Fire brigades need to clear smoke from tunnels, basements and underground car parks before crews can go in. Today someone carries a fan into the heat. They need a tracked smoke exhaust robot. It is driven by radio with its own lights and camera, blows air along the passage, cools it with fine spray, and can carry or pull equipment. It works in water, soot and rubble.

The brigade's pump is always on scene. It can supply water and take it back through 65 mm hoses with Storz 65 couplings.

The maker is a small builder of special vehicles. It has cutting, welding, machining, bending and painting, and the usual suppliers of castings, forgings, mouldings, extrusions, springs, rubber goods and electronics.

| Need | Target or limit |
|---|---|
| Volume | 60 a year |
| Size in working order, any jet angle | 1250 long, 900 wide, 1400 high (mm) |
| Mass | 185 kg at most |
| Air moved, with what the jet draws along | 45,000 m³/h |
| Pump water available | 620 L/min, 10 bar at most |
| Cooling spray | 12 L/min at 10 bar |
| Jet direction | level to 15° up |
| Load on the deck | 200 kg |
| Recovery pull | 2000 N |
| Gradient with that load | 40% |
| Speed | 0.4 m/s |
| Step | 200 mm |
| Running time | 2.5 h |
| Radio range | 1000 m |
| Emergency stop | drive off at once, fan's power off within 10 s |
| Electrical protection | IP65 |
| Reach to moving blades | ISO 13857 |
| Works cost | €25,000 |

## Design

**What turns the fan**

I estimate that the air target asks for 6 kW at the fan shaft. For 2.5 h that is 15 kWh. A lithium iron phosphate pack of 1.92 kWh weighs 18 kg, so an electric fan would need about 140 kg of battery out of 185. An engine would have to breathe the smoke. The pump offers 620 L/min at 10 bar, which is 10.3 kW, so a water turbine drives the fan and the battery feeds the rest.

The jet slot is 13 x 20 mm. The full flow leaves it at 0.0103 / 0.00026 = 40 m/s and meets the vanes at 60 mm radius. At 3000 rpm the vanes move at 18.8 m/s there, close to the half of jet speed that an impulse wheel wants. Turbine wheel and impeller can therefore share one shaft without gears. Flat vanes would give about 13 N m and full reversal 26; I take 19 N m, or 6 kW, as an estimate to test.

**Getting 393 kg up a 40% ramp**

I expect about 193 kg of robot, plus 200 kg of load. The slope takes 393 x 9.81 x 0.371 = 1430 N and rolling about 290 N. Each sprocket, at 87.4 mm pitch radius, needs 75 N m. A 3.2 N m servo motor through 50:1 at 80% gives 128 N m; the drive is rated at 127 and peaks at 250. A 25:1 reducer would double the speed but give only 64 N m. At 3000 rpm and 50:1 the nine-tooth sprocket lays 549 mm of track a second. The motor's 4 N m spring brake holds 200 N m at the sprocket.

**Keeping the gearmotors off the ground**

The sprocket axis lies 105 mm above the floor. A 120 mm square reducer on that axis would leave 45 mm under it. I put the gearmotors inside the hull and bring the drive down through a chain case. The heavy 428H chain runs on 21-tooth wheels of 42.6 mm pitch radius: 250 N m pulls 5.9 kN against 23 kN breaking load. Case, inner arm and sprocket slide 6 mm along the arm to tension the chain. The case makes this the widest place, 16 mm outside each track.

**A raised nose and sprung wheels**

For steps the track rises over two idlers at the front; the upper axis is 218 mm above the floor. Fixed road wheels would be simpler, but would throw the tall fan about on rubble. Each side has two bell cranks on one axle, with a two-wheel bogie on each and one spring strut between them. The bogies rise 22 mm and drop 9. The crank spring is 33 N/mm and gives 33 x (12 + 31) = 1.4 kN at full bump. A second strut springs the front rocker. Dampers are bought, sealed units.

Arm and bogie pivots run in oil-filled bronze bushes on stainless journals, since nobody greases them between call-outs. Carriers, cranks and rockers are 6061 plate of 6.35 and 7.94 mm to save mass.

**A closed hull under a wet fan**

The hull is a welded tub of 3 mm S235, cut and folded. Doublers behind the suspension axles carry their moment into floor and bulkheads. The 1.9 mm deck has a foam gasket and three ribs. If 2000 N spreads evenly over the ribs on a 290 mm span, each takes 667 x 290 / 8 = 24 N m, or 76 MPa at its middle.

The battery stands low between the bulkheads. Servo drivers are bolted to the floor for cooling; board, converter and radio lie on a shelf. Actuator and valve cables pass the deck through one sealed plug. Plugs on the board differ in series or pole count, so none can be swapped.

**Aiming the jet**

The tracks steer the jet sideways, so the pedestal only tilts. The tilt axis crosses the fan's axis, and the thrust makes no tilting moment. A 2000 N actuator on a 139 mm lever gives 278 N m. Even if the fan's estimated 30 kg all sat at the impeller, 235 mm ahead, it would need 69 N m. The screw locks itself. The hull stands 6.5° nose down, so the 20° range runs from 1.5° below level to 18.5° above.

Two uprights carry the cradle. Each alone, 7.94 mm thick, would bend about 4 mm under its half of a 500 N side push, so a plate portal joins them.

**Drum, blades and fingers**

The drum is 600 mm in bore. Blade corners sweep 295.3 mm radius and leave 4.7 mm. Four flat-bar stays stand edge on to the air. The front guard's widest slot is 17 mm, with its outer face 122 mm from the blades; the rear spiral leaves 7.5 mm slots over 60 mm away. Six nozzles of 2.5 L/min spray into the jet.

**Sixty a year at €25,000**

At this volume the cost goes into bought drives, so our own pieces should need no dies. Plates are laser cut and folded; shafts, hubs and wheels are turned. The turbine casing is milled from plate. Blades are the exception: 360 a year, with twist and camber. Milling each from solid is slow and a die-casting tool would not pay, so they are investment cast in A356 and bolted to a turned hub. They are weighed, paired and balanced.

Tracks, motors, reducers, dampers, actuator, valves, seals and couplings are catalogue items.

**Putting it together and getting back in**

Hull, pedestal, cradle, drum and guards are welded and painted first. Axles and gearmotors follow, then inner carriers, wheels, cranks and rocker, and outer carriers. The chain case goes on next, then the track, levered on before the idler discs slide in. Lamps, camera and wall fittings go on from outside; the other electrics go in from above, battery last. Cover and pedestal follow. The fan is built on its cradle, hung between the uprights and connected to the hoses.

Track and chain are serviced from outside. For the battery, one plug and four M12 bolts free the pedestal with its fan, and then the cover comes off after 24 screws and four more bolts. That is slow, but the deck has no hatch to leak.

**Check against the brief**

- Volume: met; of our own pieces only the blades need a mould, for their wax patterns.
- Size: met. 802 mm of 900 wide over the chain-case caps, 1121 of 1250 long with chain and track at full take-up, 1265 of 1400 high at full tilt.
- Mass: missed; about 193 kg by estimate. Tracks weigh 22 kg and the battery 18. The tub with its bulkheads, doublers and deck frame, and the pedestal, must be welded in aluminium: 5 mm of it weighs 13.5 kg/m² against 23.6 for 3 mm steel, which in that proportion saves 18 of 24 + 9 + 9 = 42 kg and leaves 10 for eyes and longer tracks, of which the tracks with their arms and chain cases take about 5. The weaker welds at axles, tow eyes and tilt axis have to be worked out, and the first robot weighed.
- Air: to be tested.
- Pump water: the jet is sized for 620 L/min at 10 bar; flow to be tested. The spray's 15 L/min leaves the jet 605, at 2% of the fan's power. Without losses 10 bar would drive water through the slot at 44.7 m/s, about 700 L/min, so it must be narrowed to what that test shows. At 620 L/min the slot as drawn takes 7.9 bar, and a narrower one more; how much hose, out and back, the rest allows has to be worked out.
- Spray: 15 L/min by nozzle rating; to be tested, since the feed socket costs some pressure.
- Jet direction: met, -1.5° to 18.5° against 0° to 15°.
- Deck load: to be tested, above all where the ribs end short of the frame. All on one rib, it would make 229 MPa by the sum above, against a yield of 235; that case has to be worked out with the deck sheet, and the ribs deepened if it fails. Only 53 to 73 mm is free under the lowered drum, and anything tall ahead of it stands in the jet, so tall loads must be towed, if the brigades agree; I have yet to ask.
- Recovery pull: two M12 eyes in the 3 mm rear wall; to be tested. A dead robot's brakes must first be freed with 24 V from outside, through a socket above the eyes.
- Gradient: met on torque for robot and load, 127 N m against 75. That leaves (127 - 75) x 2 / 0.0874 = 1190 N to drag the full hoses; their drag, grip and balance are to be tested.
- Speed: met, 0.55 m/s against 0.4.
- Step: missed; about 140 mm by estimate with track and suspension taken as rigid. The tracks must grow longer behind, so that the robot's weight gets past the edge before it tips back; 1250 - 1121 = 129 mm is free. By the same estimate a 200 mm step takes nearly all of it, so the exact need, and the mass it adds, have to be worked out.
- Running time: met only if the mean draw stays under 1920 / 2.5 = 768 W. I assume 600 W, which gives 3.2 h; it is to be measured with load and full hoses.
- Radio: rated 1000 m; to be tested underground.
- Stop: met at the robot. The button cuts the drive and closes the brakes at once, and the water valve shuts in 8 s of the 10 allowed. A stop sent by radio isn't shown; it has to be designed and tested. The fan has no brake and coasts on.
- IP65: gaskets, O-rings, bonded washers and thread sealant; to be tested.
- Heat, water, soot and rubble: open. The brief names no temperature or depth, so the brigades must give both; battery, drivers, tracks and the hull's seals then have to be checked against them. Soot and rubble are to be tested.
- ISO 13857: met at the rear, over 60 mm against 20; at the front only as drawn, 122 against 120. The tolerances of blades, shaft and guard have to be added up, and the guard moved forward if they use up the 2 mm. That distance must be measured on every fan.
- Cost: not costed; all pieces must be priced before release. Cut plate, turned parts and catalogue drives serve it.

There are no lifting eyes, so loading needs a ramp. Slung by its drum, the robot could fall on someone: hull and pedestal must get lifting eyes. Their strength and balance, and the slings' way past the drum, have to be worked out.

I have yet to draw the aluminium tub and pedestal, longer tracks, narrower slot and eyes; the model below has none of them. I won't release it until eyes, step, mass, radio stop, heat, depth and the open sums above are settled; the slot can wait for the flow test.

design.py (build123d, millimetres) builds the pieces and their assembly, and ends with product, the parts list, where each made piece names the folder of its shop programs. Its other words: bodies: what moves as one, the first standing still; joins: how the copies of a body hold; joints: a tree, each at 0 in the pose drawn; stops: copies that meet at the end of a range; loops: pins that close a linkage; couples: gears, screws, belts and cables; rolls: how it runs on the floor; springs: their two ends; cables: drawn only; order: each copy with the way it comes from, and how far; show: about six seconds of the product at work; along: threaded on before the wire is fixed; carries: the load of its use; yearly: how many are made in a year; spec: the ratings, loads, sizes and flows of such a product; drives: what moves each axis; tools: tool points with their payload; tolerances: datums, sizes and fits that matter, by piece. Part 1 of 4:

FILE: design.py
"""Tracked firefighting smoke exhaust robot: a water-driven fan on a remote-controlled carrier.

Hull frame: x forward, y up, z to the robot's right. Widths in the running gear (E_...) count outboard from the
middle of a track. Fan frame: z along the jet from the tilt axis (A_...), y up.
"""
from collections import defaultdict
from contextlib import contextmanager
from functools import cache
from math import acos, asin, atan2, cos, degrees, dist, hypot, pi, radians, sin, tan

from build123d import *
from build123d.topology import SkipClean


# Stock sheet and plate
T15, T2, T23, T3, T5, T6, T8, T13, T16 = 1.52, 1.9, 2.28, 3.04, 4.76, 6.35, 7.94, 12.7, 15.88
EDGE = 0.5
RUNNING = 0.05  # taken off a shaft that turns or slides
END_FLOAT = 0.15  # at each of two bearings that face each other
PITCH = {3: 0.5, 5: 0.8, 6: 1, 8: 1.25, 10: 1.5, 12: 1.75}
CORE = {3: 2.5, 5: 4.2, 6: 5, 8: 6.8, 10: 8.5, 12: 10.2}
CLEAR = {3: 3.2, 5: 5.5, 6: 6.6, 8: 9, 10: 11, 12: 13.5}
COUNTERSINK = {6: 13.44, 8: 17.92}  # ISO 10642
WASHERS = {6: (12, 6.4, 1.6), 8: (16, 8.4, 1.6), 10: (20, 10.5, 2), 12: (24, 13, 2.5)}  # ISO 7089: outside, bore, thickness
BONDED_WASHERS = {8: (14, 8.7, 1), 10: (16, 10.7, 1.5)}  # steel rings with a rubber lip, under screws that pass the hull's skin
WELD_NUTS = {6: (11, 5, 8, 0.75), 12: (19, 10, 14.8, 1.4)}  # DIN 929: across flats, height, hole for the pilot, pilot's height
CLINCH_HOLE, CLINCH_SHANK, CLINCH_THREAD, STUD = 6.4, 1.4, 8, (5, 15)  # blind self-clinching nuts and studs M5
CORD, GROOVE_WIDE, GROOVE_DEEP = 2, 2.7, 1.5  # O-rings in faces, squeezed by a quarter

# Stance: the hull stands nose down on its tracks
RAKE = 6.5
FLOOR_AT_ORIGIN = -11


def polar(radius, angle, centre=(0, 0)):
    return (centre[0] + radius * cos(radians(angle)), centre[1] + radius * sin(radians(angle)))


def over_floor(x, height):
    return (x, FLOOR_AT_ORIGIN + x * tan(radians(RAKE)) + height / cos(radians(RAKE)))


def bearing_to(a, b):
    return degrees(atan2(b[1] - a[1], b[0] - a[0]))


# Hull
HULL_REAR, HULL_FRONT, HULL_HALF = -438, 316, 208
HULL_MID, HULL_LENGTH = (HULL_FRONT + HULL_REAR) / 2, HULL_FRONT - HULL_REAR
HULL_FLOOR, GLACIS = 108, 35
HULL_CHIN, HULL_SHOULDER, DECK = 205, 390, 433
GLACIS_FOOT = HULL_FRONT - (HULL_CHIN - HULL_FLOOR) / tan(radians(GLACIS))
HULL_BEND, COVER_BEND, SLOPE = 4, 2, 45
WALL_IN, FLOOR_IN = HULL_HALF - T3, HULL_FLOOR + T3
CORNER_RELIEF = 4.5
FRAME_INSET, FRAME_RIM, GASKET_GAP, GASKET_T = 41, 22, 2.5, 3.5
FRAME_TOP, FRAME_T = DECK - T2 - GASKET_GAP, T6
GASKET_SPACER = 12
DECK_RIBS, RIB = (-90, 30, 150), (280, 25)
WINDOW, WINDOW_UP, WINDOW_PITCH = (112, 22), 35, 175
END_WINDOW, END_WINDOW_PITCH = (90, 22), 220
COVER_SCREW_UP = 13
SIDE_SCREWS = [(k - 3.5) * WINDOW_PITCH / 2 for k in range(8)]
END_SCREWS = [-150, -65, 65, 150]
CORNER_BOLTS = [(HULL_MID + i * (HULL_LENGTH / 2 - 51), k * (HULL_HALF - 51)) for i in (-1, 1) for k in (-1, 1)]
PANEL, PANEL_Y, PANEL_STANDOFF = (360, 135), 278, 18
PANEL_DEPTH = PANEL_STANDOFF - T3 + T2
PANEL_SCREWS = [(x, PANEL_Y + y) for x in (-110, 0, 110) for y in (-52, 52)]
LAMP, LAMP_Y, LAMP_X, LAMP_FRAME = (76, 54), 284, 87.5, 5
LAMP_SCREWS, LAMP_SEAL = 68, 14
CAMERA_Y, BEZEL, BEZEL_DROP = 300, (48, 50), 6
LOUVRE, LOUVRE_X, LOUVRE_PITCH, LOUVRES = (34, 4), 151, 10, 11
FITTING_Y, FITTING_D = 345, 22  # rear wall
FITTINGS = {"Antenna": -140, "Isolator": -75, "Stop button": 0, "Charge socket": 75, "Breather": 140}
TOW_EYES, RELEASE_Y = [(z, 132) for z in (-38, 38)], 215  # above them stands the socket that frees the brakes for towing

# Inside the hull
BATTERY, BATTERY_X = (225, 280, 178), 58.5
HANDLE, HANDLE_Z = (120, 40, 12), 80  # room for a gloved hand, and the bar
BULKHEAD_GAP, SHELF_Y, SHELF_FLANGE = 227, 294, 36
SHELF_HOLE = 23
BAR_Z, BAR_WIDTH, PAD_T = 125, 28, 4.5
SHELF_REAR, SHELF_FRONT, SHELF_HALF = -380, -58, 105
SHELF_SCREWS = [(BATTERY_X - BULKHEAD_GAP / 2 - SHELF_HOLE, z) for z in (-80, 0, 80)] + [(-370, z) for z in (-37, 37)]
BOARD, BOARD_AT, BOARD_HOLES, BOARD_STANDOFF = (130, 100, 1.6), (-165, 45), [(x, y) for x in (-60, 0, 60) for y in (-45, 45)], 10
PLUGS = {"Supply": (-46, 39), "Stop": (-31, 39), "Contactor": (-16, 39), "Actuator": (19, 39), "Valve": (44, 39),
         "Camera": (-56, -32), "Radio": (-42, -41), "Drivers": (-18, -41), "Lamps": (32, -39), "Water": (48, -39), "Brakes": (-40, 16)}
UNITS = {"Converter": ((96, 56, 32), (-298, 0)), "Receiver": ((66, 44, 22), (-298, 72)),
         "Contactor": ((56, 48, 58), (-315, -72)), "Fuse holder": ((84, 32, 30), (-165, -72))}
DRIVER, DRIVER_X = (126, 100, 42), (-290, -170)
RELAY, RELAY_X = (64, 36, 30), -96
EAR, EAR_T = 14, 3
FLOOR_STUDS = [(x, k * (size[0] + EAR) / 2) for size, xs in ((DRIVER, DRIVER_X), (RELAY, [RELAY_X])) for x in xs for k in (-1, 1)]

# Track and wheels
TRACK_CENTRE, TRACK_WIDTH = 310, 150
CARCASS, TREAD, TREAD_BLOCK = 12, 12, (40, 30)
LUG_E, LUG_WIDTH, LUG_HIGH, LUG_LENGTH, LUG_PLAY = 35.5, 15, 18, (38, 24), 2.5  # the play lets a lug swing into its pocket
TRACK_PITCH, SPROCKET_TEETH = 61, 9
SPROCKET_R = SPROCKET_TEETH * TRACK_PITCH / (2 * pi) - CARCASS / 2
WHEEL_R, WHEEL_WIDTH = 35, 30
ROLLER_WIDTH = 2 * LUG_E - LUG_WIDTH - 3  # both upper rollers fill the gap between the rows of lugs and guide the track
DRIVE_ROLLER_R, DRIVE_ROLLER_RIM, DRIVE_ROLLER_WEB, DRIVE_ROLLER_HOLES = 69, 6, 25, (8, 51, 16)  # lifts the track over carriers and chain case
IDLER_R, IDLER_E, IDLER_WIDTH, IDLER_HOLES = 66, 50, 14, (5, 41, 25)
TRACK_THICK = CARCASS + TREAD
ROLLER = (-215, 287)
UPPER_IDLER, LOWER_IDLER = (341, 247), over_floor(279, TRACK_THICK + IDLER_R)
TENSION_ANGLE, TRACK_TAKE_UP = 33, (-6, 10)  # the upper idler slides so, which changes the track's way by -10 to +16
HUB_D, HUB_SPIGOT, HUB_FLAT = 50, 44, 23
TRACK_JACK, TRACK_JACK_AT, TRACK_JACK_E = (24, 12), 43, 18  # depth of block and tabs; behind the idler's axis; its two screws
SMALL_BEARING, DRIVE_BEARING, LARGE_BEARING, THIN_BEARING = (15, 35, 11), (25, 47, 12), (25, 52, 15), (60, 78, 10)  # 6202, 6005, 6205, 6812, all sealed
SMALL_SEAT, DRIVE_SEAT, LARGE_SEAT, THIN_SEAT = (b[1] - 0.02 for b in (SMALL_BEARING, DRIVE_BEARING, LARGE_BEARING, THIN_BEARING))  # N7; the ground k5 seats of drive and fan shaft stand at their nominal size

# Suspension
CENTRE_PIVOT, FRONT_PIVOT, DRIVE_AXIS = (-108, 153), (134, 162), (-366, 175)
AXLE_D, AXLE_SPIGOT = 20, 16
BUSH_D, BUSH_FLANGE, BUSH_PRESS = 24, (30, 1), 0.05
JOURNAL = AXLE_D - 0.1  # pressing closes a bush by up to 0.05, which leaves as much to run in
PITCH_PLAY = 0.75  # each way, in the slot that takes the second of two axles
LAYER = 7.75
E_BOGIE = 16.5
E_NARROW, E_WIDE, E_CARRIER = (E_BOGIE + k * LAYER for k in (1, 2, 3))
E_ARM = E_CARRIER + T8
E_WALL = HULL_HALF - TRACK_CENTRE
LEG, EAR_ARM, CRANK_ANGLE, LEG_HALF, EAR_HALF = 150, 113, 83, 18, 16
BOGIE_HALF, BOGIE_DROP, BOGIE_SWING, BOGIE_PIN_R, BOGIE_PIN_D = 56.5, 26, 15, 33, 9.525
LEG_SLOPE = degrees(asin((CENTRE_PIVOT[1] - over_floor(CENTRE_PIVOT[0], TRACK_THICK + WHEEL_R + BOGIE_DROP)[1]) * cos(radians(RAKE)) / LEG))
FRONT_LEG, REAR_LEG = RAKE - LEG_SLOPE, RAKE + 180 + LEG_SLOPE
STOP_R, STOP_D, STOP_PIN_D = 47, 19, 12.7
CRANK_BUMP = 10
STOP_ANGLE = CRANK_BUMP + degrees(asin((LEG_HALF + STOP_D / 2) / STOP_R))
CRANK_DROOP = CRANK_ANGLE - STOP_ANGLE - degrees(asin((EAR_HALF + STOP_D / 2) / STOP_R))
ROCKER_BUMP, ROCKER_DROOP = 12, 6
STOP_PINS = [polar(STOP_R, FRONT_LEG + STOP_ANGLE, CENTRE_PIVOT), polar(STOP_R, REAR_LEG - STOP_ANGLE, CENTRE_PIVOT), polar(STOP_R, 180, FRONT_PIVOT)]
CARRIER_TIES = [(-219, 188.5), (22, 202)]
STRUT_EYE, SPARE_EYE, ROCKER_EYE, ROCKER_TIE = (48, 227), (94, 239), (240, 240), (325, 170)
CARRIER_SLOTS = [((-260, 176), (-196, 168), 15), ((-170, 172), (-140, 169), 11), ((-38, 173), (0, 184), 15), ((48, 188), (92, 179), 14)]
FRONT_EAR, REAR_EAR = polar(EAR_ARM, FRONT_LEG + CRANK_ANGLE, CENTRE_PIVOT), polar(EAR_ARM, REAR_LEG - CRANK_ANGLE, CENTRE_PIVOT)
CRANK_STRUT, ROCKER_STRUT = dist(FRONT_EAR, REAR_EAR), dist(STRUT_EYE, ROCKER_EYE)
EYE_D, EYE_WIDTH, EYE_END, STRUT_D, STRUT_ROD = 12, 20, (22, 13), 24, 8  # the end: across, and its reach beyond the eye's middle
RING_AT, RING_WIDTH, ROD_SEAT, STRUT_TUBE = 22, 12, 19, 90
# Sealed oil dampers: eye to eye at full length, and N s/m. Their stroke runs on 11 or more past the bump stops
DAMPERS, DAMPER_STROKE = {"Crank": (170, 700), "Rocker": (205, 1700)}, 55
DAMPER_BORE, DAMPER_FLOOR, DAMPER_GUIDE, PISTON = 20, 17, 9, 8
STRUT_SWING, STRUT_TRAVEL = {"Crank": [-5, 10], "Rocker": [-4, 7]}, {"Crank": [-31, 12], "Rocker": [-16, 8]}  # between the stop pins
SPRING_BORE, SPRING_COLLAR, TIE_D = 27, 40, 19.05
SPRING_WIRE, SPRING_COILS, SPRING_PRELOAD = {"Crank": 5.5, "Rocker": 7}, 8, {"Crank": 12, "Rocker": 9}  # 33 and 76 N/mm
STANDOFF_D, STANDOFF_NECK, STANDOFF_SPIGOT, STANDOFF_SCREWS, STANDOFF_FLOOR, STANDOFF_SEAL = 68, 36, 30, 22, 12, 56
DOUBLER_TOP, DOUBLER_T = 230, T6

# Chain drive: heavy 428H chain on ISO 606 08B-1 wheels
CHAIN_PITCH, CHAIN_TEETH, CHAIN_LINKS = 12.7, 21, 58
CHAIN_R = CHAIN_PITCH / (2 * sin(pi / CHAIN_TEETH))
ARM = (CHAIN_LINKS - CHAIN_TEETH) / 2 * CHAIN_PITCH
ARM_ANGLE = RAKE + 180 + degrees(asin((DRIVE_AXIS[1] - over_floor(DRIVE_AXIS[0], TRACK_THICK + SPROCKET_R)[1]) * cos(radians(RAKE)) / ARM))
SPROCKET = polar(ARM, ARM_ANGLE, DRIVE_AXIS)
CASE_R, CASE_HIGH, CASE_FLOOR, CASE_WALL, CASE_LIP, LIP_BORE, CASE_BOSS = 57, 36.5, 10.5, 5, 2, 42, 64
CLAMPS, CASE_SCREWS, CASE_THREAD = [(96, -23), (96, 23)], [(62, 0), (151, 0)], 14
CHAIN_TAKE_UP, CASE_NOSE = (-1, 5), -2.5  # case, arm and sprocket slide so far along the arm; the middle of their upper end
CHAIN_JACK, CHAIN_JACK_AT, CHAIN_JACK_E = (23, 19), 76, 58  # depth of bar and ends; ahead of the drive axis; its two screws
CASE_GASKET, RIM_DROP, TUBE_GASKET, GASKET_RECESS = 2, 1.4, (78, 3), 2
END_CAP, CHAIN_WASHER = (42, 7, 1.5), 31
CHAIN_HUB, CHAIN_PLANE = 17, 3.6
E_BEARING = E_ARM + CASE_LIP
E_CHAIN_WHEEL = E_BEARING + LARGE_BEARING[2] + T15
E_AXLE_WASHER = -E_BEARING - DRIVE_BEARING[2] - T15
E_SHAFT_END = E_CHAIN_WHEEL + CHAIN_HUB - 0.5
SHAFT_D, KEY = 25, (8, 7, 4)  # DIN 6885: wide, high, deep in the shaft
SMALL_KEY = (6, 6, 3.5)
SPOOL_SPIGOT, SPOOL_SCREWS = 50, 33
TUBE_D, TUBE_SPIGOT, TUBE_FLANGE, TUBE_SCREWS, E_TUBE_END, SEAL_WIDTH = 60, 6, (105, 10), 42.5, 65, 7
SLEEVE_D, SLEEVE_LENGTH = 32, E_CHAIN_WHEEL - E_TUBE_END + SEAL_WIDTH
TUBE_SEAL = 96
E_TUBE_START = E_WALL - TUBE_SPIGOT
E_TUBE_BEARING = E_TUBE_END - SEAL_WIDTH - LARGE_BEARING[2]
REDUCER, REDUCER_NECK, REDUCER_OFFSET, RATIO = (120, 106), 85, 18, 50
E_REDUCER = E_WALL - T3 - REDUCER[1] / 2
REDUCER_SLEEVE = E_TUBE_START - T15 - E_REDUCER
MOTOR, MOTOR_SPIGOT, MOTOR_SHAFT, MOTOR_SCREWS = (80, 185), 70, (19, 35), 45  # servo flange, 80 square

# Pedestal and tilt
TILT_AXIS, FAN_SET, TILT_RANGE = (-310, 797), 5, 20
FOOT_REAR, FOOT_FRONT, UPRIGHT_IN = -378, -238, 156
FOOT_BOLTS = [(x, z) for x in (-352, -262) for z in (-126, 126)]
BRACE_X, BRACE_LEG, BRACE_BAR, BRACE_TOP = -372, 62, (540, 590), 700
SOCKET_AT, SOCKET, DECK_PLUG = (-268, -60), (5, 12), (30, 40)  # on the deck: place; flange and thread; its plug
ACTUATOR_FOOT, ACTUATOR_HEAD, ACTUATOR_STROKE, CLEVIS = (-345, 470), (-113, 90), 50, 21.8
CHEEK_IN, CRADLE_BEND, CRADLE_HALF, TILT_STOP_R = UPRIGHT_IN - LAYER, 8, 58, 30

# Fan
A_REAR, A_FRONT, DRUM_BORE, FLANGE_R = 151, 369, 300, 322
TRIM_R, TRIM_WIDTH = (312, 325), 10
FAN_CLOCK = 122
# ISO 13857: the blades stand 120 behind the front guard, whose slots are under 20, and 60 behind the rear one, whose slots are 7.5
GUARD_RINGS, REAR_RING = [66 + 17 * k for k in range(13)], 49
RING_WIRE, SPOKE_WIRE, RIM_WIRE, RIM_R, SET_DOWN = 3, 5, 6.35, 292, 0.3
SPIRAL_WIRE, SPIRAL_PITCH, SPIRAL_FROM, SPIRAL_HALF_TURNS = 3, 10.5, 47, 47
SPOKES, SPOKE_FROM, SPOKE_TO, GUARD_DISC = 8, 46, 295, 116
REAR_SPOKES, SHORT_SPOKE_FROM = 24, 95
A_REAR_GUARD, A_FRONT_GUARD, GUARD_SCREW = 139.5, 366, 22
STAY, A_STAY, STAY_THREAD = (41.275, 12.7), 170.5, 14.5  # flat bar that stands edge on to the jet; its middle; depth of the threads that hold it
STAY_SCREWS, STAY_SPREAD, STAY_BUTT, STAY_HOLE = (A_STAY - 10, A_STAY + 10), 12, 23, 8.5  # along the jet; the four at the housing, to each side; the bar's end beyond them; their holes
STAY_OUT = 298.3  # stays, guards and mist ring go freely into the rolled drum; washers that are picked to suit fill the gap
A_WEB = 60
A_HOUSING_END, HOUSING_D, HOUSING_FLATS, HOUSING_SPIGOT, HOUSING_FLANGE, HOUSING_SCREWS = 202, 80, 70, 62, (114, 12), 49
STAY_SKEW = degrees(asin((HOUSING_FLATS / 2 + STAY[1] / 2 + 1) / STAY_OUT))  # a stay lies on a flat of the housing, and so meets the drum aslant
CAP_SCREWS, CAP_SPIGOT, CAP_T, FAN_SEAL_D = 33, 2, 6, 45
A_HUB, A_BLADES, HUB_DISC, BLADES, BLADE_BOLTS = A_HOUSING_END - CAP_SPIGOT + SLEEVE_LENGTH + T15, 219, (176, 12), 6, (54, 76)
BLADE_FOOT, BLADE_DOWELS, DOWEL, TRIM_SCREWS = (42, 90, 44, 10), [(65, -14), (65, 14)], (6, 20), 78  # foot: from, to, wide, thick
BLADE_ROWS = [(84, 20, 0, 0, 8), (93, 20, 0, 0, 8), (125, 32, 24, 6, 8), (170, 42, 24, 6, 6.5), (230, 52, 22, 5, 5), (291, 50, 17, 4, 4)]  # radius, half chord, half rise, camber, thickness

# Water turbine
CASING_T, CHAMBER_D, CHAMBER_DEEP, CASING_R, LOBE_R = 48, 148, 26, 98, 52
PORT_R, PORT_POCKET, JET_WIDTH, JET_DEEP, JET_R, TAIL_WIDTH = 112, 50, 13, 20, 60, 44
PORT_D, PORT_BORE, PORT_SPIGOT, PORT_THREAD = 60.33, 49.25, 55, 24  # 2 inch pipe, schedule 80
A_CASING = A_WEB - T6
A_CHAMBER, A_JOINT = A_CASING - CASING_T + CHAMBER_DEEP, A_CASING - CASING_T
LID_GASKET, LID_GAP = 1, 0.85
A_LID = A_JOINT - LID_GAP
LID_SCREWS = [polar(42, turn + a, polar(PORT_R, turn)) for turn in (0, 180) for a in (-80, 0, 80)] + [polar(87, a) for a in (72, 108, 252, 288)]
RUNNER_D, RUNNER_VANES, RUNNER_HUB, RUNNER_DISC, RUNNER_HIGH, RUNNER_BORE = 144, 12, 17, 5, 24, 20.02
A_RUNNER = A_CHAMBER - 1
SEAL_LENGTH, SEAL_HEAD, SEAL_SEAT, SEAL_ROOM = 40, 39, (40, 8.5), 46  # mechanical seal EN 12756 for a 25 shaft, length L1K
A_SEAT, A_BOSS = A_RUNNER + SEAL_LENGTH - SEAL_SEAT[1], A_RUNNER + SEAL_LENGTH + 3
PORT_LENGTH, G2, G14, G18 = 45, (59.6, 2.309), (13.16, 1.337), (9.73, 0.907)  # ISO 228 pipe threads: diameter, pitch
BALL_VALVE, BALL, BALL_AT, VALVE_DRIVE = 91, (64, 38), 35, (76, 80, 90)
STRAINER, STRAINER_T = (50, 30, 42), 1.5  # base, tip and length of its cone: 3600 mm2 open, 1.9 times the pipe

# Mist
MIST_AT, VALVE_LENGTH, PIPE_THREAD, G14_THREAD = polar(108.5, 9), 54, 8, 11
FILTER_NECK, FILTER_D, FILTER_BOWL, FILTER_OUTLET = 51, 30, 58, 24  # from its seat to its barrel's axis; that barrel, and how far it reaches to each side
A_MIST, MIST_R, MIST_TUBE, MIST_SEAM, NOZZLES, NOZZLE_AIM = 325, 276, (12.7, 1.2), 30, 6, 45
MIST_FEED, MIST_POSTS, MIST_HOLE, MIST_SHOULDER, MIST_SOCKET = 270, (90, 210, 330), 7, 6.45, (14, 16)
ELBOW_THREAD, ELBOW_AXIS, ELBOW_ARM = 12, 13, 22


# Modelling aids

def tangents(circles):
    """Direction of the outward normal of each straight that runs from one circle to the next."""
    return [bearing_to(a, b) - degrees(acos((a[2] - b[2]) / dist(a[:2], b[:2]))) for a, b in zip(circles, circles[1:] + circles[:1])]


def wrapped(*circles):
    """The face inside a band laid anticlockwise round circles (x, y, radius); a negative radius is a hollow, 0 a corner."""
    normals, edges = tangents(circles), []
    for k, (x, y, r) in enumerate(circles):
        before, after, following = normals[k - 1], normals[k], circles[(k + 1) % len(circles)]
        sweep = (after - before) % 360 if r > 0 else -((before - after) % 360)
        if r:
            edges.append(Edge.make_three_point_arc(*(polar(r, before + sweep * f, (x, y)) for f in (0, 0.5, 1))))
        edges.append(Edge.make_line(polar(r, after, (x, y)), polar(following[2], after, following)))
    return Face(Wire(edges))


def slot(a, b, width):
    return wrapped((*a, width / 2), (*b, width / 2))


def long_hole(centre, toward, width):
    """A hole that is drawn out a little along the line to another."""
    return slot(*(polar(k * PITCH_PLAY, bearing_to(centre, toward), centre) for k in (-1, 1)), width)


def arc_slot(radius, start, end, width, centre=(0, 0)):
    def arc(r, at, first, last):
        return Edge.make_three_point_arc(*(polar(r, first + (last - first) * f, at) for f in (0, 0.5, 1)))
    half = width / 2
    return Face(Wire([arc(radius + half, centre, start, end), arc(half, polar(radius, end, centre), end, end + 180),
                      arc(radius - half, centre, end, start), arc(half, polar(radius, start, centre), start + 180, start + 360)]))


def half_section(points):
    return Face(Wire.make_polygon([(r, 0, z) for r, z in points]))


def stepped(start, *steps, edge=EDGE):
    """Half section of a turned piece: (diameter, z where it ends) one after the other, outer edges chamfered."""
    points, z = [(0, start)], start
    for k, (d, end) in enumerate(steps):
        r, before, after = d / 2, steps[k - 1][0] / 2 if k else 0, steps[k + 1][0] / 2 if k + 1 < len(steps) else 0
        c = edge if end - z > 3 * edge else 0
        points += [(r - c, z), (r, z + c)] if c and r - before > 2 * c else [(r, z)]
        points += [(r, end - c), (r - c, end)] if c and r - after > 2 * c else [(r, end)]
        z = end
    return half_section(points + [(0, z)])


def bored(start, *steps, blind=False, edge=EDGE):
    """Half section of a bore, with a lead-in at each mouth; a blind one is closed at its start."""
    points, z = [(0, start)], start
    for k, (d, end) in enumerate(steps):
        r = d / 2
        points += [(r + edge, z), (r, z + edge)] if edge and not (k or blind) else [(r, z)]
        points += [(r, end - edge), (r + edge, end)] if edge and k + 1 == len(steps) else [(r, end)]
        z = end
    return half_section(points + [(0, z)])


@cache
def tapped(d, depth):
    """A blind metric thread below z = 0, with its core hole and the drill's point."""
    r, deep = CORE[d] / 2, depth + 2 * PITCH[d]
    return Solid.revolve(half_section([(0, 0), (d / 2, 0), (d / 2, -depth), (r, -depth), (r, -deep), (0, -deep - 0.6 * r)]), 360, Axis.Z)


def ends(low, high):
    """The two end faces of a shaft, each looking outward."""
    return [Pos(0, 0, high), Pos(0, 0, low) * Rot(180, 0, 0)]


def keyseat(d, key, low, high):
    """The room of a round-ended key on the +x side of a shaft."""
    wide, _, deep = key
    plane = Plane((d / 2 - deep, 0, 0), x_dir=(0, 0, 1), z_dir=(1, 0, 0))
    return Solid.extrude(plane * slot((low + wide / 2, 0), (high - wide / 2, 0), wide), (d, 0, 0))


def keyway_top(d, key):
    return d / 2 + key[1] - key[2] + 0.3


def keyway(d, key, low, high):
    return Solid.make_box(keyway_top(d, key), key[0], high - low, Plane((0, -key[0] / 2, low)))


def groove_walls(ring):
    """Outer and inner diameter of the groove for an O-ring of that bore."""
    return (ring + CORD + GROOVE_WIDE, ring + CORD - GROOVE_WIDE)


def ring_groove(ring, face=0):
    """The room of an O-ring in a face that looks toward -z."""
    outer, inner = (d / 2 for d in groove_walls(ring))
    return Solid.revolve(half_section([(inner, face), (outer, face), (outer, face + GROOVE_DEEP), (inner, face + GROOVE_DEEP)]), 360, Axis.Z)


def setback(angle, radius, thickness):
    """From the end of a bend to the corner where its outer faces would meet."""
    return (radius + thickness) * tan(radians(abs(angle)) / 2)


def edge_of(plane, at, heading):
    """A plane on the same sheet whose y points over the edge that is to be folded."""
    return Plane(plane.location * Pos(*at) * Rot(0, 0, heading - 90))


def folded(edge, angle, radius, thickness):
    """The hinge line of a fold, and the plane of the flange beyond it; a positive angle folds toward the sheet's top."""
    hinge = Pos(0, 0, thickness + radius if angle > 0 else -radius)
    return Axis((edge.location * hinge).position, edge.x_dir * (1 if angle > 0 else -1)), Plane(edge.location * hinge * Rot(angle, 0, 0) * hinge.inverse())


def fold(edge, width, angle, radius, thickness):
    """Adds a bend along the edge to the part in hand, and gives the plane of the flange."""
    hinge, flange = folded(edge, angle, radius, thickness)
    section = edge * Face(Wire.make_polygon([(-width / 2, 0, 0), (width / 2, 0, 0), (width / 2, 0, thickness), (-width / 2, 0, thickness)]))
    revolve(section, hinge, abs(angle))
    return flange


def mitred(width, length):
    """A sloping flange whose ends are cut to meet its neighbours."""
    run = length * cos(radians(SLOPE))
    return Face(Wire.make_polygon([(-width / 2, 0), (width / 2, 0), (width / 2 - run, length), (run - width / 2, length)]))


def holes(points, d):
    """Cuts round holes in the sketch in hand."""
    with Locations(*points):
        Circle(d / 2, mode=Mode.SUBTRACT)


def ring_of(radius, count, start=0, centre=(0, 0)):
    return [polar(radius, start + k * 360 / count, centre) for k in range(count)]


def seen_from(origin, point):
    return (point[0] - origin[0], point[1] - origin[1])


def along_arm(point):
    return polar(point[1], ARM_ANGLE + 90, polar(point[0], ARM_ANGLE, DRIVE_AXIS))


# Hull: a welded tub whose walls lean in at the top

SHOULDER_BACK = setback(SLOPE, HULL_BEND, T3)
SHOULDER_LENGTH = (FRAME_INSET - T3 * sin(radians(SLOPE))) / cos(radians(SLOPE)) - SHOULDER_BACK
HATCH_REAR, HATCH_FRONT = HULL_REAR + FRAME_INSET + FRAME_RIM, HULL_FRONT - FRAME_INSET - FRAME_RIM
HATCH_HALF = HULL_HALF - FRAME_INSET - FRAME_RIM


def standoff_holes(centre, middle):
    holes([centre], middle)
    holes(ring_of(STANDOFF_SCREWS, 4, 45, centre), CLEAR[8])


@cache
def make_side_plate_left():
    """Outer face on z = 0, the inside toward +z."""
    top = HULL_SHOULDER - SHOULDER_BACK
    with BuildPart() as plate:
        with BuildSketch() as wall:
            Polygon((HULL_REAR, top), (HULL_REAR, HULL_FLOOR), (GLACIS_FOOT, HULL_FLOOR), (HULL_FRONT, HULL_CHIN), (HULL_FRONT, top), align=None)
            fillet(wall.vertices().sort_by(Axis.Y)[:3], HULL_BEND + T3)
            for centre in (CENTRE_PIVOT, FRONT_PIVOT, ROLLER):
                standoff_holes(centre, STANDOFF_SPIGOT + 0.3)
            holes([DRIVE_AXIS], TUBE_D + 0.3)
            holes(ring_of(TUBE_SCREWS, 4, 45, DRIVE_AXIS), CLEAR[8])
        extrude(amount=T3)
        width = HULL_LENGTH - 2 * CORNER_RELIEF
        shoulder = fold(edge_of(Plane.XY, (HULL_MID, top), 90), width, SLOPE, HULL_BEND, T3)
        with BuildSketch(shoulder):
            add(mitred(width, SHOULDER_LENGTH))
            holes([(x, COVER_SCREW_UP - SHOULDER_BACK) for x in SIDE_SCREWS], CLINCH_HOLE)
        extrude(amount=T3)
    return plate.part


@cache
def make_side_plate_right():
    with BuildPart() as plate:
        add(make_side_plate_left())
        mirror(about=Plane.XY, mode=Mode.REPLACE)
    return plate.part


@cache
def make_doubler(pivot, free_end, bulkhead):
    """Welded to wall, floor and bulkhead, it takes the moment of a suspension axle."""
    with BuildPart() as doubler:
        with BuildSketch():
            Polygon((free_end, FLOOR_IN), (bulkhead, FLOOR_IN), (bulkhead, DOUBLER_TOP), (free_end + 50, DOUBLER_TOP), (free_end, DOUBLER_TOP - 50), align=None)
            standoff_holes(pivot, 20)
        extrude(amount=DOUBLER_T / 2, both=True)
    return doubler.part


def make_centre_doubler():
    return make_doubler(CENTRE_PIVOT, -200, BATTERY_X - BULKHEAD_GAP / 2 - T3)


def make_front_doubler():
    return make_doubler(FRONT_PIVOT, 60, BATTERY_X + BULKHEAD_GAP / 2)


@cache
def make_belly():
    """Rear wall, floor, glacis and front wall in one strip. y runs forward, the underside lies on z = 0."""
    width, narrow = 2 * WALL_IN, 2 * (HULL_HALF - CORNER_RELIEF)
    heel, toe, chin = (setback(angle, HULL_BEND, T3) for angle in (90, GLACIS, 90 - GLACIS))
    up = (Align.CENTER, Align.MIN)
    with BuildPart() as belly:
        with BuildSketch():
            with Locations((0, HULL_REAR + heel)):
                Rectangle(width, GLACIS_FOOT - toe - HULL_REAR - heel, align=up)
            holes([(z, x) for x, z in FLOOR_STUDS], STUD[0])
        extrude(amount=T3)

        glacis = fold(edge_of(Plane.XY, (0, GLACIS_FOOT - toe), 90), width, GLACIS, HULL_BEND, T3)
        run = (HULL_CHIN - HULL_FLOOR) / sin(radians(GLACIS)) - toe - chin
        with BuildSketch(glacis):
            Rectangle(width, run, align=up)
        extrude(amount=T3)

        front, foot = fold(edge_of(glacis, (0, run), 90), width, 90 - GLACIS, HULL_BEND, T3), HULL_CHIN + chin
        front_high = HULL_SHOULDER - SHOULDER_BACK - foot
        with BuildSketch(front):
            Rectangle(width, front_high, align=up)
            holes([(x, y - foot) for x, y in PANEL_SCREWS], 7.1)  # for clinch standoffs
            holes([(k * LAMP_X, LAMP_Y + i * LAMP_SCREWS / 2 - foot) for k in (-1, 1) for i in (-1, 1)], CLINCH_HOLE)
            holes([(k * LAMP_X, LAMP_Y - foot) for k in (-1, 1)], 11)
            holes([(0, CAMERA_Y - foot)], FITTING_D + 0.5)
        extrude(amount=T3)

        rear, foot = fold(edge_of(Plane.XY, (0, HULL_REAR + heel), -90), width, 90, HULL_BEND, T3), HULL_FLOOR + heel
        rear_high = HULL_SHOULDER - SHOULDER_BACK - foot
        with BuildSketch(rear):
            Rectangle(width, rear_high, align=up)
            holes([(0, RELEASE_Y - foot), *((z, FITTING_Y - foot) for z in FITTINGS.values())], FITTING_D + 0.5)
            holes([(z, y - foot) for z, y in TOW_EYES], CLEAR[12])
        extrude(amount=T3)

        for wall, high in ((front, front_high), (rear, rear_high)):
            with BuildSketch(fold(edge_of(wall, (0, high), 90), narrow, SLOPE, HULL_BEND, T3)):
                add(mitred(narrow, SHOULDER_LENGTH))
                holes([(x, COVER_SCREW_UP - SHOULDER_BACK) for x in END_SCREWS], CLINCH_HOLE)
            extrude(amount=T3)
    return belly.part


def deck_ring(margin):
    """Plan of the frame round the hatch, with pads for the pedestal and the corner bolts."""
    with BuildSketch() as ring:
        with Locations((HULL_MID, 0)):
            RectangleRounded(HULL_LENGTH - 2 * (FRAME_INSET + margin), 2 * (HULL_HALF - FRAME_INSET - margin), 2)
        pad, pad_end = FOOT_BOLTS[1][1] - 18, FOOT_FRONT - 4
        half = [(HATCH_REAR, pad), (pad_end, pad), (pad_end + HATCH_HALF - pad, HATCH_HALF), (HATCH_FRONT, HATCH_HALF)]
        with BuildSketch(mode=Mode.SUBTRACT) as hatch:
            Polygon(*[(x, -y) for x, y in half], *half[::-1], align=None)
            fillet(hatch.vertices(), 10)
    return ring.sketch


@cache
def make_deck_frame():
    with BuildPart() as frame:
        with BuildSketch():
            add(deck_ring(0))
            holes(FOOT_BOLTS, WELD_NUTS[12][2])
            holes(CORNER_BOLTS, 8)
        extrude(amount=FRAME_T)
    return frame.part


@cache
def make_deck_gasket():
    with BuildPart() as gasket:
        with BuildSketch():
            add(deck_ring(1))
            holes(FOOT_BOLTS, 25)
            holes(CORNER_BOLTS, GASKET_SPACER + 0.5)
        extrude(amount=GASKET_T)
    return gasket.part


def add_angle(width, high, flange, screws, cutouts=()):
    """An upright web on z = 0 with a level flange on top, toward +z; y counts from the web's foot."""
    top = high - HULL_BEND - T3
    with BuildSketch() as web:
        Rectangle(width, top, align=(Align.CENTER, Align.MIN))
        for face in cutouts:
            add(face, mode=Mode.SUBTRACT)
    extrude(web.sketch, T3)
    length = flange - HULL_BEND - T3
    with BuildSketch(fold(edge_of(Plane.XY, (0, top), 90), width - 2 * CORNER_RELIEF, 90, HULL_BEND, T3)) as lip:
        Rectangle(width - 2 * CORNER_RELIEF, length, align=(Align.CENTER, Align.MIN))
        holes([(x, y - HULL_BEND - T3) for x, y in screws], CLINCH_HOLE)
    extrude(lip.sketch, T3)


@cache
def make_bulkhead():
    screws = [(z, SHELF_HOLE) for z in (-BAR_Z, BAR_Z, *(z for _, z in SHELF_SCREWS[:3]))]
    windows = [slot((x, 60), (x, 105), 70) for x in (-75, 75)] + [slot((x, 115), (x, 135), 34) for x in (-172, 172)]
    with BuildPart() as bulkhead:
        add_angle(2 * WALL_IN, SHELF_Y - FLOOR_IN, SHELF_FLANGE, screws, windows)
    return bulkhead.part


BRACKET_HIGH = 36


@cache
def make_shelf_bracket():
    with BuildPart() as bracket:
        add_angle(104, BRACKET_HIGH, 75, [(z, x - HULL_REAR - T3) for x, z in SHELF_SCREWS[3:]])
    return bracket.part


@cache
def make_battery_tray():
    length, flat = BATTERY[0] - 20, BATTERY[1] + 1 + 2 * COVER_BEND
    with BuildPart() as tray:
        with BuildSketch():
            Rectangle(length, flat)
            RectangleRounded(length - 60, flat - 70, 20, mode=Mode.SUBTRACT)
        extrude(amount=T2)
        for way in (-1, 1):
            with BuildSketch(fold(edge_of(Plane.XY, (0, way * flat / 2), way * 90), length, 90, COVER_BEND, T2)):
                Rectangle(length, 22, align=(Align.CENTER, Align.MIN))
            extrude(amount=T2)
    return tray.part


@cache
def make_battery_bar():
    span = BULKHEAD_GAP + 2 * SHELF_HOLE
    with BuildPart() as bar:
        with BuildSketch():
            RectangleRounded(span + 20, BAR_WIDTH, 5)
            holes([(-span / 2, 0), (span / 2, 0)], CLEAR[5])
        extrude(amount=T3)
    return bar.part


@cache
def make_battery_pad():
    with BuildPart() as pad:
        with BuildSketch():
            RectangleRounded(BATTERY[0] - 25, BAR_WIDTH - 2, 4)
        extrude(amount=PAD_T)
    return pad.part


def unit_screws(size, at):
    return [(at[0] + k * (size[0] + EAR) / 2, at[1]) for k in (-1, 1)]


BOARD_SCREWS = [(BOARD_AT[0] + x, BOARD_AT[1] - y) for x, y in BOARD_HOLES]


@cache
def make_equipment_plate():
    """Seen from above; its y is the hull's -z."""
    def plan(points):
        return [(x, -z) for x, z in points]
    with BuildPart() as plate:
        with BuildSketch():
            with Locations(((SHELF_REAR + SHELF_FRONT) / 2, 0)):
                RectangleRounded(SHELF_FRONT - SHELF_REAR, 2 * SHELF_HALF, 10)
            holes(plan(SHELF_SCREWS), CLEAR[5])
            holes(plan(BOARD_SCREWS), 4.2)
            holes(plan(p for size, at in UNITS.values() for p in unit_screws(size, at)), CLINCH_HOLE)
        extrude(amount=T3)
    return plate.part


@cache
def make_control_board():
    with BuildPart() as board:
        with BuildSketch():
            Rectangle(*BOARD[:2])
            holes(BOARD_HOLES, CLEAR[3])
        extrude(amount=BOARD[2])
    return board.part


COVER_RUN = DECK - T2 - HULL_SHOULDER
COVER_BACK = setback(SLOPE, COVER_BEND, 0)
COVER_SLOPE = COVER_RUN / sin(radians(SLOPE)) - COVER_BACK
COVER_FLAT = (HULL_LENGTH - 2 * (COVER_RUN + COVER_BACK), 2 * (HULL_HALF - COVER_RUN - COVER_BACK))
COVER_EDGES = [(edge_of(Plane.XY, polar(COVER_FLAT[k % 2] / 2, 90 * k), 90 * k), COVER_FLAT[1 - k % 2]) for k in range(4)]


@cache
def make_cover():
    """The deck with its four sloping skirts; the middle of its underside is the origin, and its y is the hull's -z."""
    with BuildPart() as cover:
        with BuildSketch():
            Rectangle(*COVER_FLAT)
            holes([(x - HULL_MID, z) for x, z in CORNER_BOLTS], CLEAR[8])
            holes([(x - HULL_MID, z) for x, z in FOOT_BOLTS], CLEAR[12])
            holes([(SOCKET_AT[0] - HULL_MID, -SOCKET_AT[1])], FITTING_D + 0.5)
        extrude(amount=T2)
        for k, (edge, width) in enumerate(COVER_EDGES):
            width -= 1
            with BuildSketch(fold(edge, width, -SLOPE, COVER_BEND, T2)):
                flare = COVER_SLOPE * cos(radians(SLOPE)) + 1.2
                Polygon((-width / 2, 0), (width / 2, 0), (width / 2 + flare, COVER_SLOPE), (-width / 2 - flare, COVER_SLOPE), align=None)
                size, pitch, count = (WINDOW, WINDOW_PITCH, 4) if k % 2 else (END_WINDOW, END_WINDOW_PITCH, 2)
                with Locations((0, COVER_SLOPE - WINDOW_UP)), GridLocations(pitch, 1, count, 1):
                    RectangleRounded(*size, 3, mode=Mode.SUBTRACT)
                holes([(x, COVER_SLOPE - COVER_SCREW_UP) for x in (SIDE_SCREWS if k % 2 else END_SCREWS)], CLEAR[6])
            extrude(amount=T2)
    return cover.part


@cache
def make_cover_rib():
    half, high = RIB[0] / 2, RIB[1]
    with BuildPart() as rib:
        with BuildSketch():
            Polygon((-half, 0), (-half, -high / 2), (high - half, -high), (half - high, -high), (half, -high / 2), (half, 0), align=None)
        extrude(amount=T3 / 2, both=True)
    return rib.part


@cache
def make_lamp_panel():
    """A shallow tray; the back of its face lies on z = 0, and its rim stands on the front wall."""
    flat = [size - 2 * (COVER_BEND + T2) for size in PANEL]
    with BuildPart() as panel:
        with BuildSketch():
            Rectangle(*flat)
            with Locations((0, LAMP_Y - PANEL_Y)), GridLocations(2 * LAMP_X, 1, 2, 1):
                RectangleRounded(LAMP[0] + 2, LAMP[1] + 2, 4, mode=Mode.SUBTRACT)
            with GridLocations(2 * LOUVRE_X, LOUVRE_PITCH, 2, LOUVRES):
                SlotOverall(*LOUVRE, mode=Mode.SUBTRACT)
            holes([(0, CAMERA_Y - PANEL_Y)], 24)
            holes([(x, y - PANEL_Y) for x, y in PANEL_SCREWS], CLEAR[5])
        extrude(amount=T2)
        for k in range(4):
            width = flat[1 - k % 2] - 1
            with BuildSketch(fold(edge_of(Plane.XY, polar(flat[k % 2] / 2, 90 * k), 90 * k), width, -90, COVER_BEND, T2)):
                Rectangle(width, PANEL_DEPTH - T2 - COVER_BEND, align=(Align.CENTER, Align.MIN))
            extrude(amount=T2)
    return panel.part


@cache
def make_camera_bezel():
    with BuildPart() as bezel:
        with BuildSketch():
            with Locations((0, -BEZEL_DROP)):
                RectangleRounded(*BEZEL, 4)
            Circle(12, mode=Mode.SUBTRACT)
        extrude(amount=T5)
    return bezel.part


@cache
def make_lamp_bezel():
    with BuildPart() as bezel:
        with BuildSketch():
            RectangleRounded(*(size + 2 + 2 * LAMP_FRAME for size in LAMP), 4 + LAMP_FRAME / 2)
            RectangleRounded(LAMP[0] + 2, LAMP[1] + 2, 4, mode=Mode.SUBTRACT)
        extrude(amount=T3)
    return bezel.part


# Suspension plates; each is centred on z = 0

def tab_hole(centre, angle, depth):
    """Takes the end of a jack, with room for the scatter of its plate's thickness."""
    with Locations(Pos(*centre) * Rot(0, 0, angle)):
        Rectangle(depth + 0.3, T16 + 1, mode=Mode.SUBTRACT)


def carrier_blank():
    tails, ear = [along_arm((CLAMPS[0][0] + 3, t)) for t in (-31, 31)], along_arm((-CHAIN_JACK_AT - CHAIN_JACK[1] / 2, 0))
    with BuildSketch() as blank:
        add(wrapped((*tails[0], 14), (*tails[1], 14), (-325, 102, -40), (*CENTRE_PIVOT, 22), (24, 116, -40), (*FRONT_PIVOT, 33), (130, 216, -18),
                    (*SPARE_EYE, 15), (*STRUT_EYE, 15), (5, 250, -30), (-110, 285, -100), (-252, 227, -25), (*ear, 19), (*DRIVE_AXIS, 42)))
        for a, b, width in CARRIER_SLOTS:
            add(slot(a, b, width), mode=Mode.SUBTRACT)
        for s, t in CLAMPS:  # the chain case slides along these and cannot swing
            add(slot(*(along_arm((s + shift, t)) for shift in CHAIN_TAKE_UP), 8.4), mode=Mode.SUBTRACT)
        tab_hole(ear, ARM_ANGLE, CHAIN_JACK[1])
        holes([DRIVE_AXIS], TUBE_D + 0.6)
        holes([*CARRIER_TIES, STRUT_EYE], 8.5)
        holes([SPARE_EYE], 11)
        holes(STOP_PINS, 8.2)
    return blank.sketch


@cache
def make_carrier(bore):
    """The centre axle locates it, and the front one only sets its slope."""
    with BuildPart() as carrier:
        with BuildSketch():
            add(carrier_blank())
            holes([CENTRE_PIVOT], bore)
            add(long_hole(FRONT_PIVOT, CENTRE_PIVOT, bore + 0.2), mode=Mode.SUBTRACT)
        extrude(amount=T8 / 2, both=True)
    return carrier.part


def make_inner_carrier():
    return make_carrier(AXLE_D)


def make_outer_carrier():
    return make_carrier(AXLE_SPIGOT)


@cache
def make_roller_stay():
    """Props the top roller's standoff from the inner carrier; the hollow clears the rear crank's ear."""
    with BuildPart() as stay:
        with BuildSketch():
            add(wrapped((*ROLLER, 28), (*CARRIER_TIES[0], 20), (*CENTRE_PIVOT, 28), (-190, 228, -22)))
            holes([ROLLER], STANDOFF_NECK + 0.3)
            add(long_hole(CENTRE_PIVOT, ROLLER, STANDOFF_NECK + 0.3), mode=Mode.SUBTRACT)
            holes(CARRIER_TIES[:1], 10)
        extrude(amount=T6 / 2, both=True)
    return stay.part


@cache
def make_crank_plate():
    """Bell crank: the leg along x carries a bogie, the ear takes the strut."""
    throat, ear = 8, polar(EAR_ARM, CRANK_ANGLE)
    throat_x = (EAR_HALF + throat + (LEG_HALF + throat) * cos(radians(CRANK_ANGLE))) / sin(radians(CRANK_ANGLE))
    with BuildPart() as crank:
        with BuildSketch():
            add(wrapped((0, 0, 22), (LEG, 0, LEG_HALF), (throat_x, LEG_HALF + throat, -throat), (*ear, EAR_HALF)))
            add(slot((38, 0), (98, 0), 13), mode=Mode.SUBTRACT)
            add(slot(polar(55, CRANK_ANGLE), polar(85, CRANK_ANGLE), 11), mode=Mode.SUBTRACT)
            holes([(0, 0)], BUSH_D)
            holes([(LEG, 0), ear], 8.5)
            holes([(LEG - BOGIE_PIN_R, 0)], 7)
        extrude(amount=T6 / 2, both=True)
    return crank.part


@cache
def make_bogie_plate():
    swing = (LEG_SLOPE - BOGIE_SWING, LEG_SLOPE + BOGIE_SWING)
    axles = [(k * BOGIE_HALF, -BOGIE_DROP) for k in (-1, 1)]
    with BuildPart() as bogie:
        with BuildSketch():
            add(wrapped((*axles[0], 12), (0, -150, -120), (*axles[1], 12), *((*polar(BOGIE_PIN_R, a), 11.5) for a in swing)))
            add(arc_slot(BOGIE_PIN_R, *swing, BOGIE_PIN_D + 0.4), mode=Mode.SUBTRACT)  # swing stop
            holes([(0, 0)], BUSH_D)
            holes(axles, 8.5)
            holes([(-30, -17)], 10)
        extrude(amount=T6 / 2, both=True)
    return bogie.part

@cache
def make_rocker_plate():
    lower, upper, eye, tie = (seen_from(FRONT_PIVOT, p) for p in (LOWER_IDLER, UPPER_IDLER, ROCKER_EYE, ROCKER_TIE))
    swing = (180 - ROCKER_BUMP, 180 + ROCKER_DROOP)

    def along(distance):
        return polar(distance, TENSION_ANGLE, upper)
    slack, tight = (along(shift) for shift in TRACK_TAKE_UP)
    with BuildPart() as rocker:
        with BuildSketch():
            add(wrapped(*((*polar(STOP_R, a), 16) for a in swing), (0, 0, 28), (60, -58, -32), (*lower, 30), (*tie, 20), (*tight, 29), (*slack, 30),
                        (140, 100, -18), (*eye, 15), (70, 60, -20)))
            add(arc_slot(STOP_R, *swing, STOP_D + 0.2), mode=Mode.SUBTRACT)  # bump and droop stop
            add(slot((66, 9), (104, 13), 16), mode=Mode.SUBTRACT)
            add(slot(slack, tight, HUB_SPIGOT + 0.25), mode=Mode.SUBTRACT)
            tab_hole(along(-TRACK_JACK_AT - TRACK_JACK[1] / 2), TENSION_ANGLE, TRACK_JACK[1])
            add(slot(along(-78), along(-90), 26), mode=Mode.SUBTRACT)  # a spanner reaches the jack's screws and nuts through it
            holes([(0, 0)], BUSH_D)
            holes([lower], HUB_SPIGOT + 0.25)
            holes([eye, tie], 8.5)
        extrude(amount=T6 / 2, both=True)
    return rocker.part


@cache
def make_jack(depths, between, reach, screws):
    """Stands between two plates with a tab through each; its two M8 screws push toward +x."""
    with BuildPart() as jack:
        with BuildSketch():
            Rectangle(depths[0], 2 * between - 0.2, align=(Align.MAX, Align.CENTER))
            Rectangle(depths[1], 2 * reach, align=(Align.MAX, Align.CENTER))
        extrude(amount=T16 / 2, both=True)
        with GridLocations(1, 2 * screws, 1, 2):
            Cylinder(4, 2 * depths[0], rotation=(0, 90, 0), mode=Mode.SUBTRACT)
    return jack.part


def make_track_jack():
    return make_jack(TRACK_JACK, E_WIDE, E_WIDE + T6, TRACK_JACK_E)


def make_chain_jack():
    return make_jack(CHAIN_JACK, E_CARRIER, CHAIN_JACK_E + 10, CHAIN_JACK_E)


@cache
def make_disc(d, bore, thickness):
    with BuildPart() as disc:
        with BuildSketch():
            Circle(d / 2)
            if bore:
                Circle(bore / 2, mode=Mode.SUBTRACT)
        extrude(amount=thickness)
    return disc.part


def make_centre_cap():
    return make_disc(44, CLEAR[10], T3)


def make_rocker_cap():
    return make_disc(54, CLEAR[10], T6)


def make_end_washer():
    return make_disc(36, CLEAR[8], T3)


@cache
def make_chain_washer():
    with BuildPart() as washer:
        Cylinder(CHAIN_WASHER / 2, T5, align=(Align.CENTER, Align.CENTER, Align.MIN))
        with Locations((0, 0, T5)):
            CounterSinkHole(CLEAR[8] / 2, COUNTERSINK[8] / 2, counter_sink_angle=90)
    return washer.part


def make_runner_washer():
    return make_disc(32, CLEAR[8], T3)


def make_axle_washer():
    return make_disc(20.5, CLEAR[8], T3)


def make_bearing_spacer():
    return make_disc(31.5, SHAFT_D + 0.3, T15)


# Turned pieces of the suspension

@cache
def make_pivot_bush():
    """Of porous bronze that is soaked in oil for life; it runs on stainless steel."""
    with BuildPart() as bush:
        revolve(stepped(-T6 + 0.1, (BUSH_D + BUSH_PRESS, 0), (BUSH_FLANGE[0], BUSH_FLANGE[1]), edge=0.3), Axis.Z)
        revolve(bored(-T6 + 0.1, (AXLE_D, BUSH_FLANGE[1]), edge=0.3), Axis.Z, mode=Mode.SUBTRACT)
    return bush.part


STANDOFF_LENGTH, SPIGOT_LENGTH, STANDOFF_HOLE = -E_ARM - E_WALL, 2.5, 10.3  # the close hole leaves the bonded washer's lip a seat


@cache
def make_standoff():
    """Stands on the hull's wall at z = 0 and holds an axle."""
    with BuildPart() as standoff:
        revolve(stepped(-SPIGOT_LENGTH, (STANDOFF_SPIGOT, 0), (STANDOFF_D, 25), (STANDOFF_NECK, STANDOFF_LENGTH)), Axis.Z)
        add(ring_groove(STANDOFF_SEAL), mode=Mode.SUBTRACT)
        revolve(bored(-SPIGOT_LENGTH, (STANDOFF_HOLE, STANDOFF_FLOOR), (AXLE_D, STANDOFF_LENGTH)), Axis.Z, mode=Mode.SUBTRACT)
        with Locations(Rot(180, 0, 0)), Locations(*ring_of(STANDOFF_SCREWS, 4, 45)):
            add(tapped(8, 18), mode=Mode.SUBTRACT)
    return standoff.part


E_AXLE = E_WALL + STANDOFF_FLOOR


@cache
def make_pivot_axle():
    end = E_ARM - 0.5
    with BuildPart() as axle:
        revolve(stepped(E_AXLE, (JOURNAL, E_CARRIER), (AXLE_SPIGOT - RUNNING, end)), Axis.Z)
        with Locations(*ends(E_AXLE, end)):
            add(tapped(10, 25), mode=Mode.SUBTRACT)
    return axle.part


E_ROLLER_END = ROLLER_WIDTH / 2 + 0.2


@cache
def make_roller_axle():
    with BuildPart() as axle:
        revolve(stepped(E_AXLE, (AXLE_D - RUNNING, -E_ROLLER_END), (SMALL_BEARING[0] - 0.02, E_ROLLER_END)), Axis.Z)
        with Locations(ends(E_AXLE, 0)[1]):
            add(tapped(10, 25), mode=Mode.SUBTRACT)
        with Locations((0, 0, E_ROLLER_END)):
            add(tapped(8, 20), mode=Mode.SUBTRACT)
    return axle.part


@cache
def make_carrier_tie():
    with BuildPart() as tie:
        revolve(stepped(-E_CARRIER, (TIE_D, E_CARRIER)), Axis.Z)
        with Locations(*ends(-E_CARRIER, E_CARRIER)):
            add(tapped(8, 22), mode=Mode.SUBTRACT)
    return tie.part


@cache
def make_trapped_pin(d, spigot, half):
    with BuildPart() as pin:
        revolve(stepped(-half - 6, (spigot, -half), (d, half), (spigot, half + 6)), Axis.Z)
    return pin.part


def make_stop_pin():
    return make_trapped_pin(STOP_PIN_D, 8, E_CARRIER - 0.1)


def make_front_bogie_pin():
    return make_trapped_pin(BOGIE_PIN_D, 7 + BUSH_PRESS, E_NARROW - 0.1)


def make_rear_bogie_pin():
    return make_trapped_pin(BOGIE_PIN_D, 7 + BUSH_PRESS, E_WIDE - 0.1)


@cache
def make_tube(d, bore, low, high):
    with BuildPart() as tube:
        with BuildSketch(Plane.XY.offset(low)):
            Circle(d / 2)
            Circle(bore / 2, mode=Mode.SUBTRACT)
        extrude(amount=high - low)
    return tube.part


def make_stop_sleeve():
    return make_tube(STOP_D, STOP_PIN_D, 0.75 - E_CARRIER, E_CARRIER - 0.75)


@cache
def make_spacer(start, *steps, bore=8.5):
    """A sleeve on an M8 through bolt."""
    with BuildPart() as spacer:
        revolve(stepped(start, *steps, edge=0.4), Axis.Z)
        revolve(bored(start, (bore, steps[-1][1]), edge=0), Axis.Z, mode=Mode.SUBTRACT)
    return spacer.part


def make_wheel_spacer():
    return make_spacer(0, (SMALL_BEARING[0] - 0.02, WHEEL_WIDTH / 2 + 0.1), (20, E_BOGIE))


def make_front_bogie_sleeve():
    return make_spacer(-E_NARROW, (JOURNAL, E_NARROW))


def make_rear_bogie_sleeve():
    return make_spacer(0, (JOURNAL, E_NARROW), (28, E_WIDE))


def make_eye_spacer(width):
    return make_spacer(0, (EYE_D - RUNNING, EYE_WIDTH / 2 + 0.3), (16, width), bore=8.2)


def make_short_eye_spacer():
    return make_eye_spacer(E_NARROW)


def make_middle_eye_spacer():
    return make_eye_spacer(E_WIDE)


def make_long_eye_spacer():
    return make_eye_spacer(E_CARRIER)


def make_rocker_tie():
    return make_spacer(-E_WIDE, (TIE_D, E_WIDE))


def add_bearing_seats(half):
    wide = SMALL_BEARING[2]
    revolve(bored(-half, (SMALL_SEAT, wide - half), (30, half - wide), (SMALL_SEAT, half)), Axis.Z, mode=Mode.SUBTRACT)


@cache
def make_road_wheel(width=WHEEL_WIDTH):
    with BuildPart() as wheel:
        revolve(stepped(-width / 2, (2 * WHEEL_R, width / 2), edge=2), Axis.Z)
        add_bearing_seats(width / 2)
    return wheel.part


def make_top_roller():
    return make_road_wheel(ROLLER_WIDTH)


@cache
def make_drive_roller():
    """Runs free on the drive tube."""
    half, web, recess, (count, radius, d) = ROLLER_WIDTH / 2, DRIVE_ROLLER_WEB / 2, 2 * (DRIVE_ROLLER_R - DRIVE_ROLLER_RIM), DRIVE_ROLLER_HOLES
    shoulder = web - THIN_BEARING[2]
    with BuildPart() as roller:
        revolve(stepped(-half, (2 * DRIVE_ROLLER_R, half), edge=2), Axis.Z)
        revolve(bored(-half, (recess, -web), (THIN_SEAT, -shoulder), (74, shoulder), (THIN_SEAT, web), (recess, half)), Axis.Z, mode=Mode.SUBTRACT)
        with Locations((0, 0, half)), PolarLocations(radius, count):
            Hole(d / 2)
    return roller.part


ROLLER_SPACER = (66.675, 3.175)  # tube and wall


def make_roller_spacer():
    d, wall = ROLLER_SPACER
    return make_tube(d, d - 2 * wall, DRIVE_ROLLER_WEB / 2, E_CARRIER - 0.4)


E_HUB = E_WIDE + T6


@cache
def make_idler_hub():
    with BuildPart() as hub:
        revolve(stepped(-E_HUB, (HUB_SPIGOT, -E_WIDE), (HUB_D, E_WIDE), (HUB_SPIGOT, E_HUB)), Axis.Z)
        add_bearing_seats(E_HUB)
        with Locations((-HUB_FLAT, 0, 0)):  # the jack's screws bear on this flat
            Box(HUB_D, HUB_D, 2 * E_HUB, align=(Align.MAX, Align.CENTER, Align.CENTER), mode=Mode.SUBTRACT)
    return hub.part


E_IDLER_FACE = IDLER_E + IDLER_WIDTH - 5


@cache
def make_idler_axle():
    seat, end = E_HUB - SMALL_BEARING[2] + END_FLOAT, E_IDLER_FACE - 0.5
    with BuildPart() as axle:
        revolve(stepped(-end, (SMALL_BEARING[0] - 0.02, -seat), (20, seat), (SMALL_BEARING[0] - 0.02, end)), Axis.Z)
        with Locations(*ends(-end, end)):
            add(tapped(8, 20), mode=Mode.SUBTRACT)
    return axle.part


@cache
def make_idler_disc():
    count, radius, d = IDLER_HOLES
    nose, face = E_HUB + END_FLOAT, IDLER_E + IDLER_WIDTH
    with BuildPart() as disc:
        revolve(stepped(nose, (21, nose + 2), (40, IDLER_E), (2 * IDLER_R, face), edge=0.6), Axis.Z)
        revolve(bored(nose, (SMALL_BEARING[0], E_IDLER_FACE), (2 * IDLER_R - 18, face)), Axis.Z, mode=Mode.SUBTRACT)
        with Locations((0, 0, face)), PolarLocations(radius, count):
            Hole(d / 2)
    return disc.part


@cache
def make_preload_ring():
    with BuildPart() as ring:
        revolve(stepped(0, (42, RING_WIDTH), (SPRING_BORE - 0.3, RING_WIDTH + 4)), Axis.Z)
        revolve(bored(0, (STRUT_D, RING_WIDTH + 4), edge=0), Axis.Z, mode=Mode.SUBTRACT)
        with PolarLocations(21, 4, 45), Locations(Pos(0, 0, RING_WIDTH / 2) * Rot(0, 90, 0)):  # for a pin spanner
            add(Solid.revolve(half_section([(0, 0), (2, 0), (2, -5), (0, -6.2)]), 360, Axis.Z), mode=Mode.SUBTRACT)
    return ring.part


def spring_length(strut):
    return strut - ROD_SEAT - RING_AT - RING_WIDTH


def spring_d(kind):
    return SPRING_BORE + 2 * SPRING_WIRE[kind]


def make_crank_spring():
    return make_tube(spring_d("Crank"), SPRING_BORE, 0, spring_length(CRANK_STRUT))


def make_rocker_spring():
    return make_tube(spring_d("Rocker"), SPRING_BORE, 0, spring_length(ROCKER_STRUT))


# Track drive

def tube_slot(width):
    """The way of the drive tube in chain case and inner arm as the chain is tensioned."""
    return slot(*((-shift, 0) for shift in CHAIN_TAKE_UP), width)
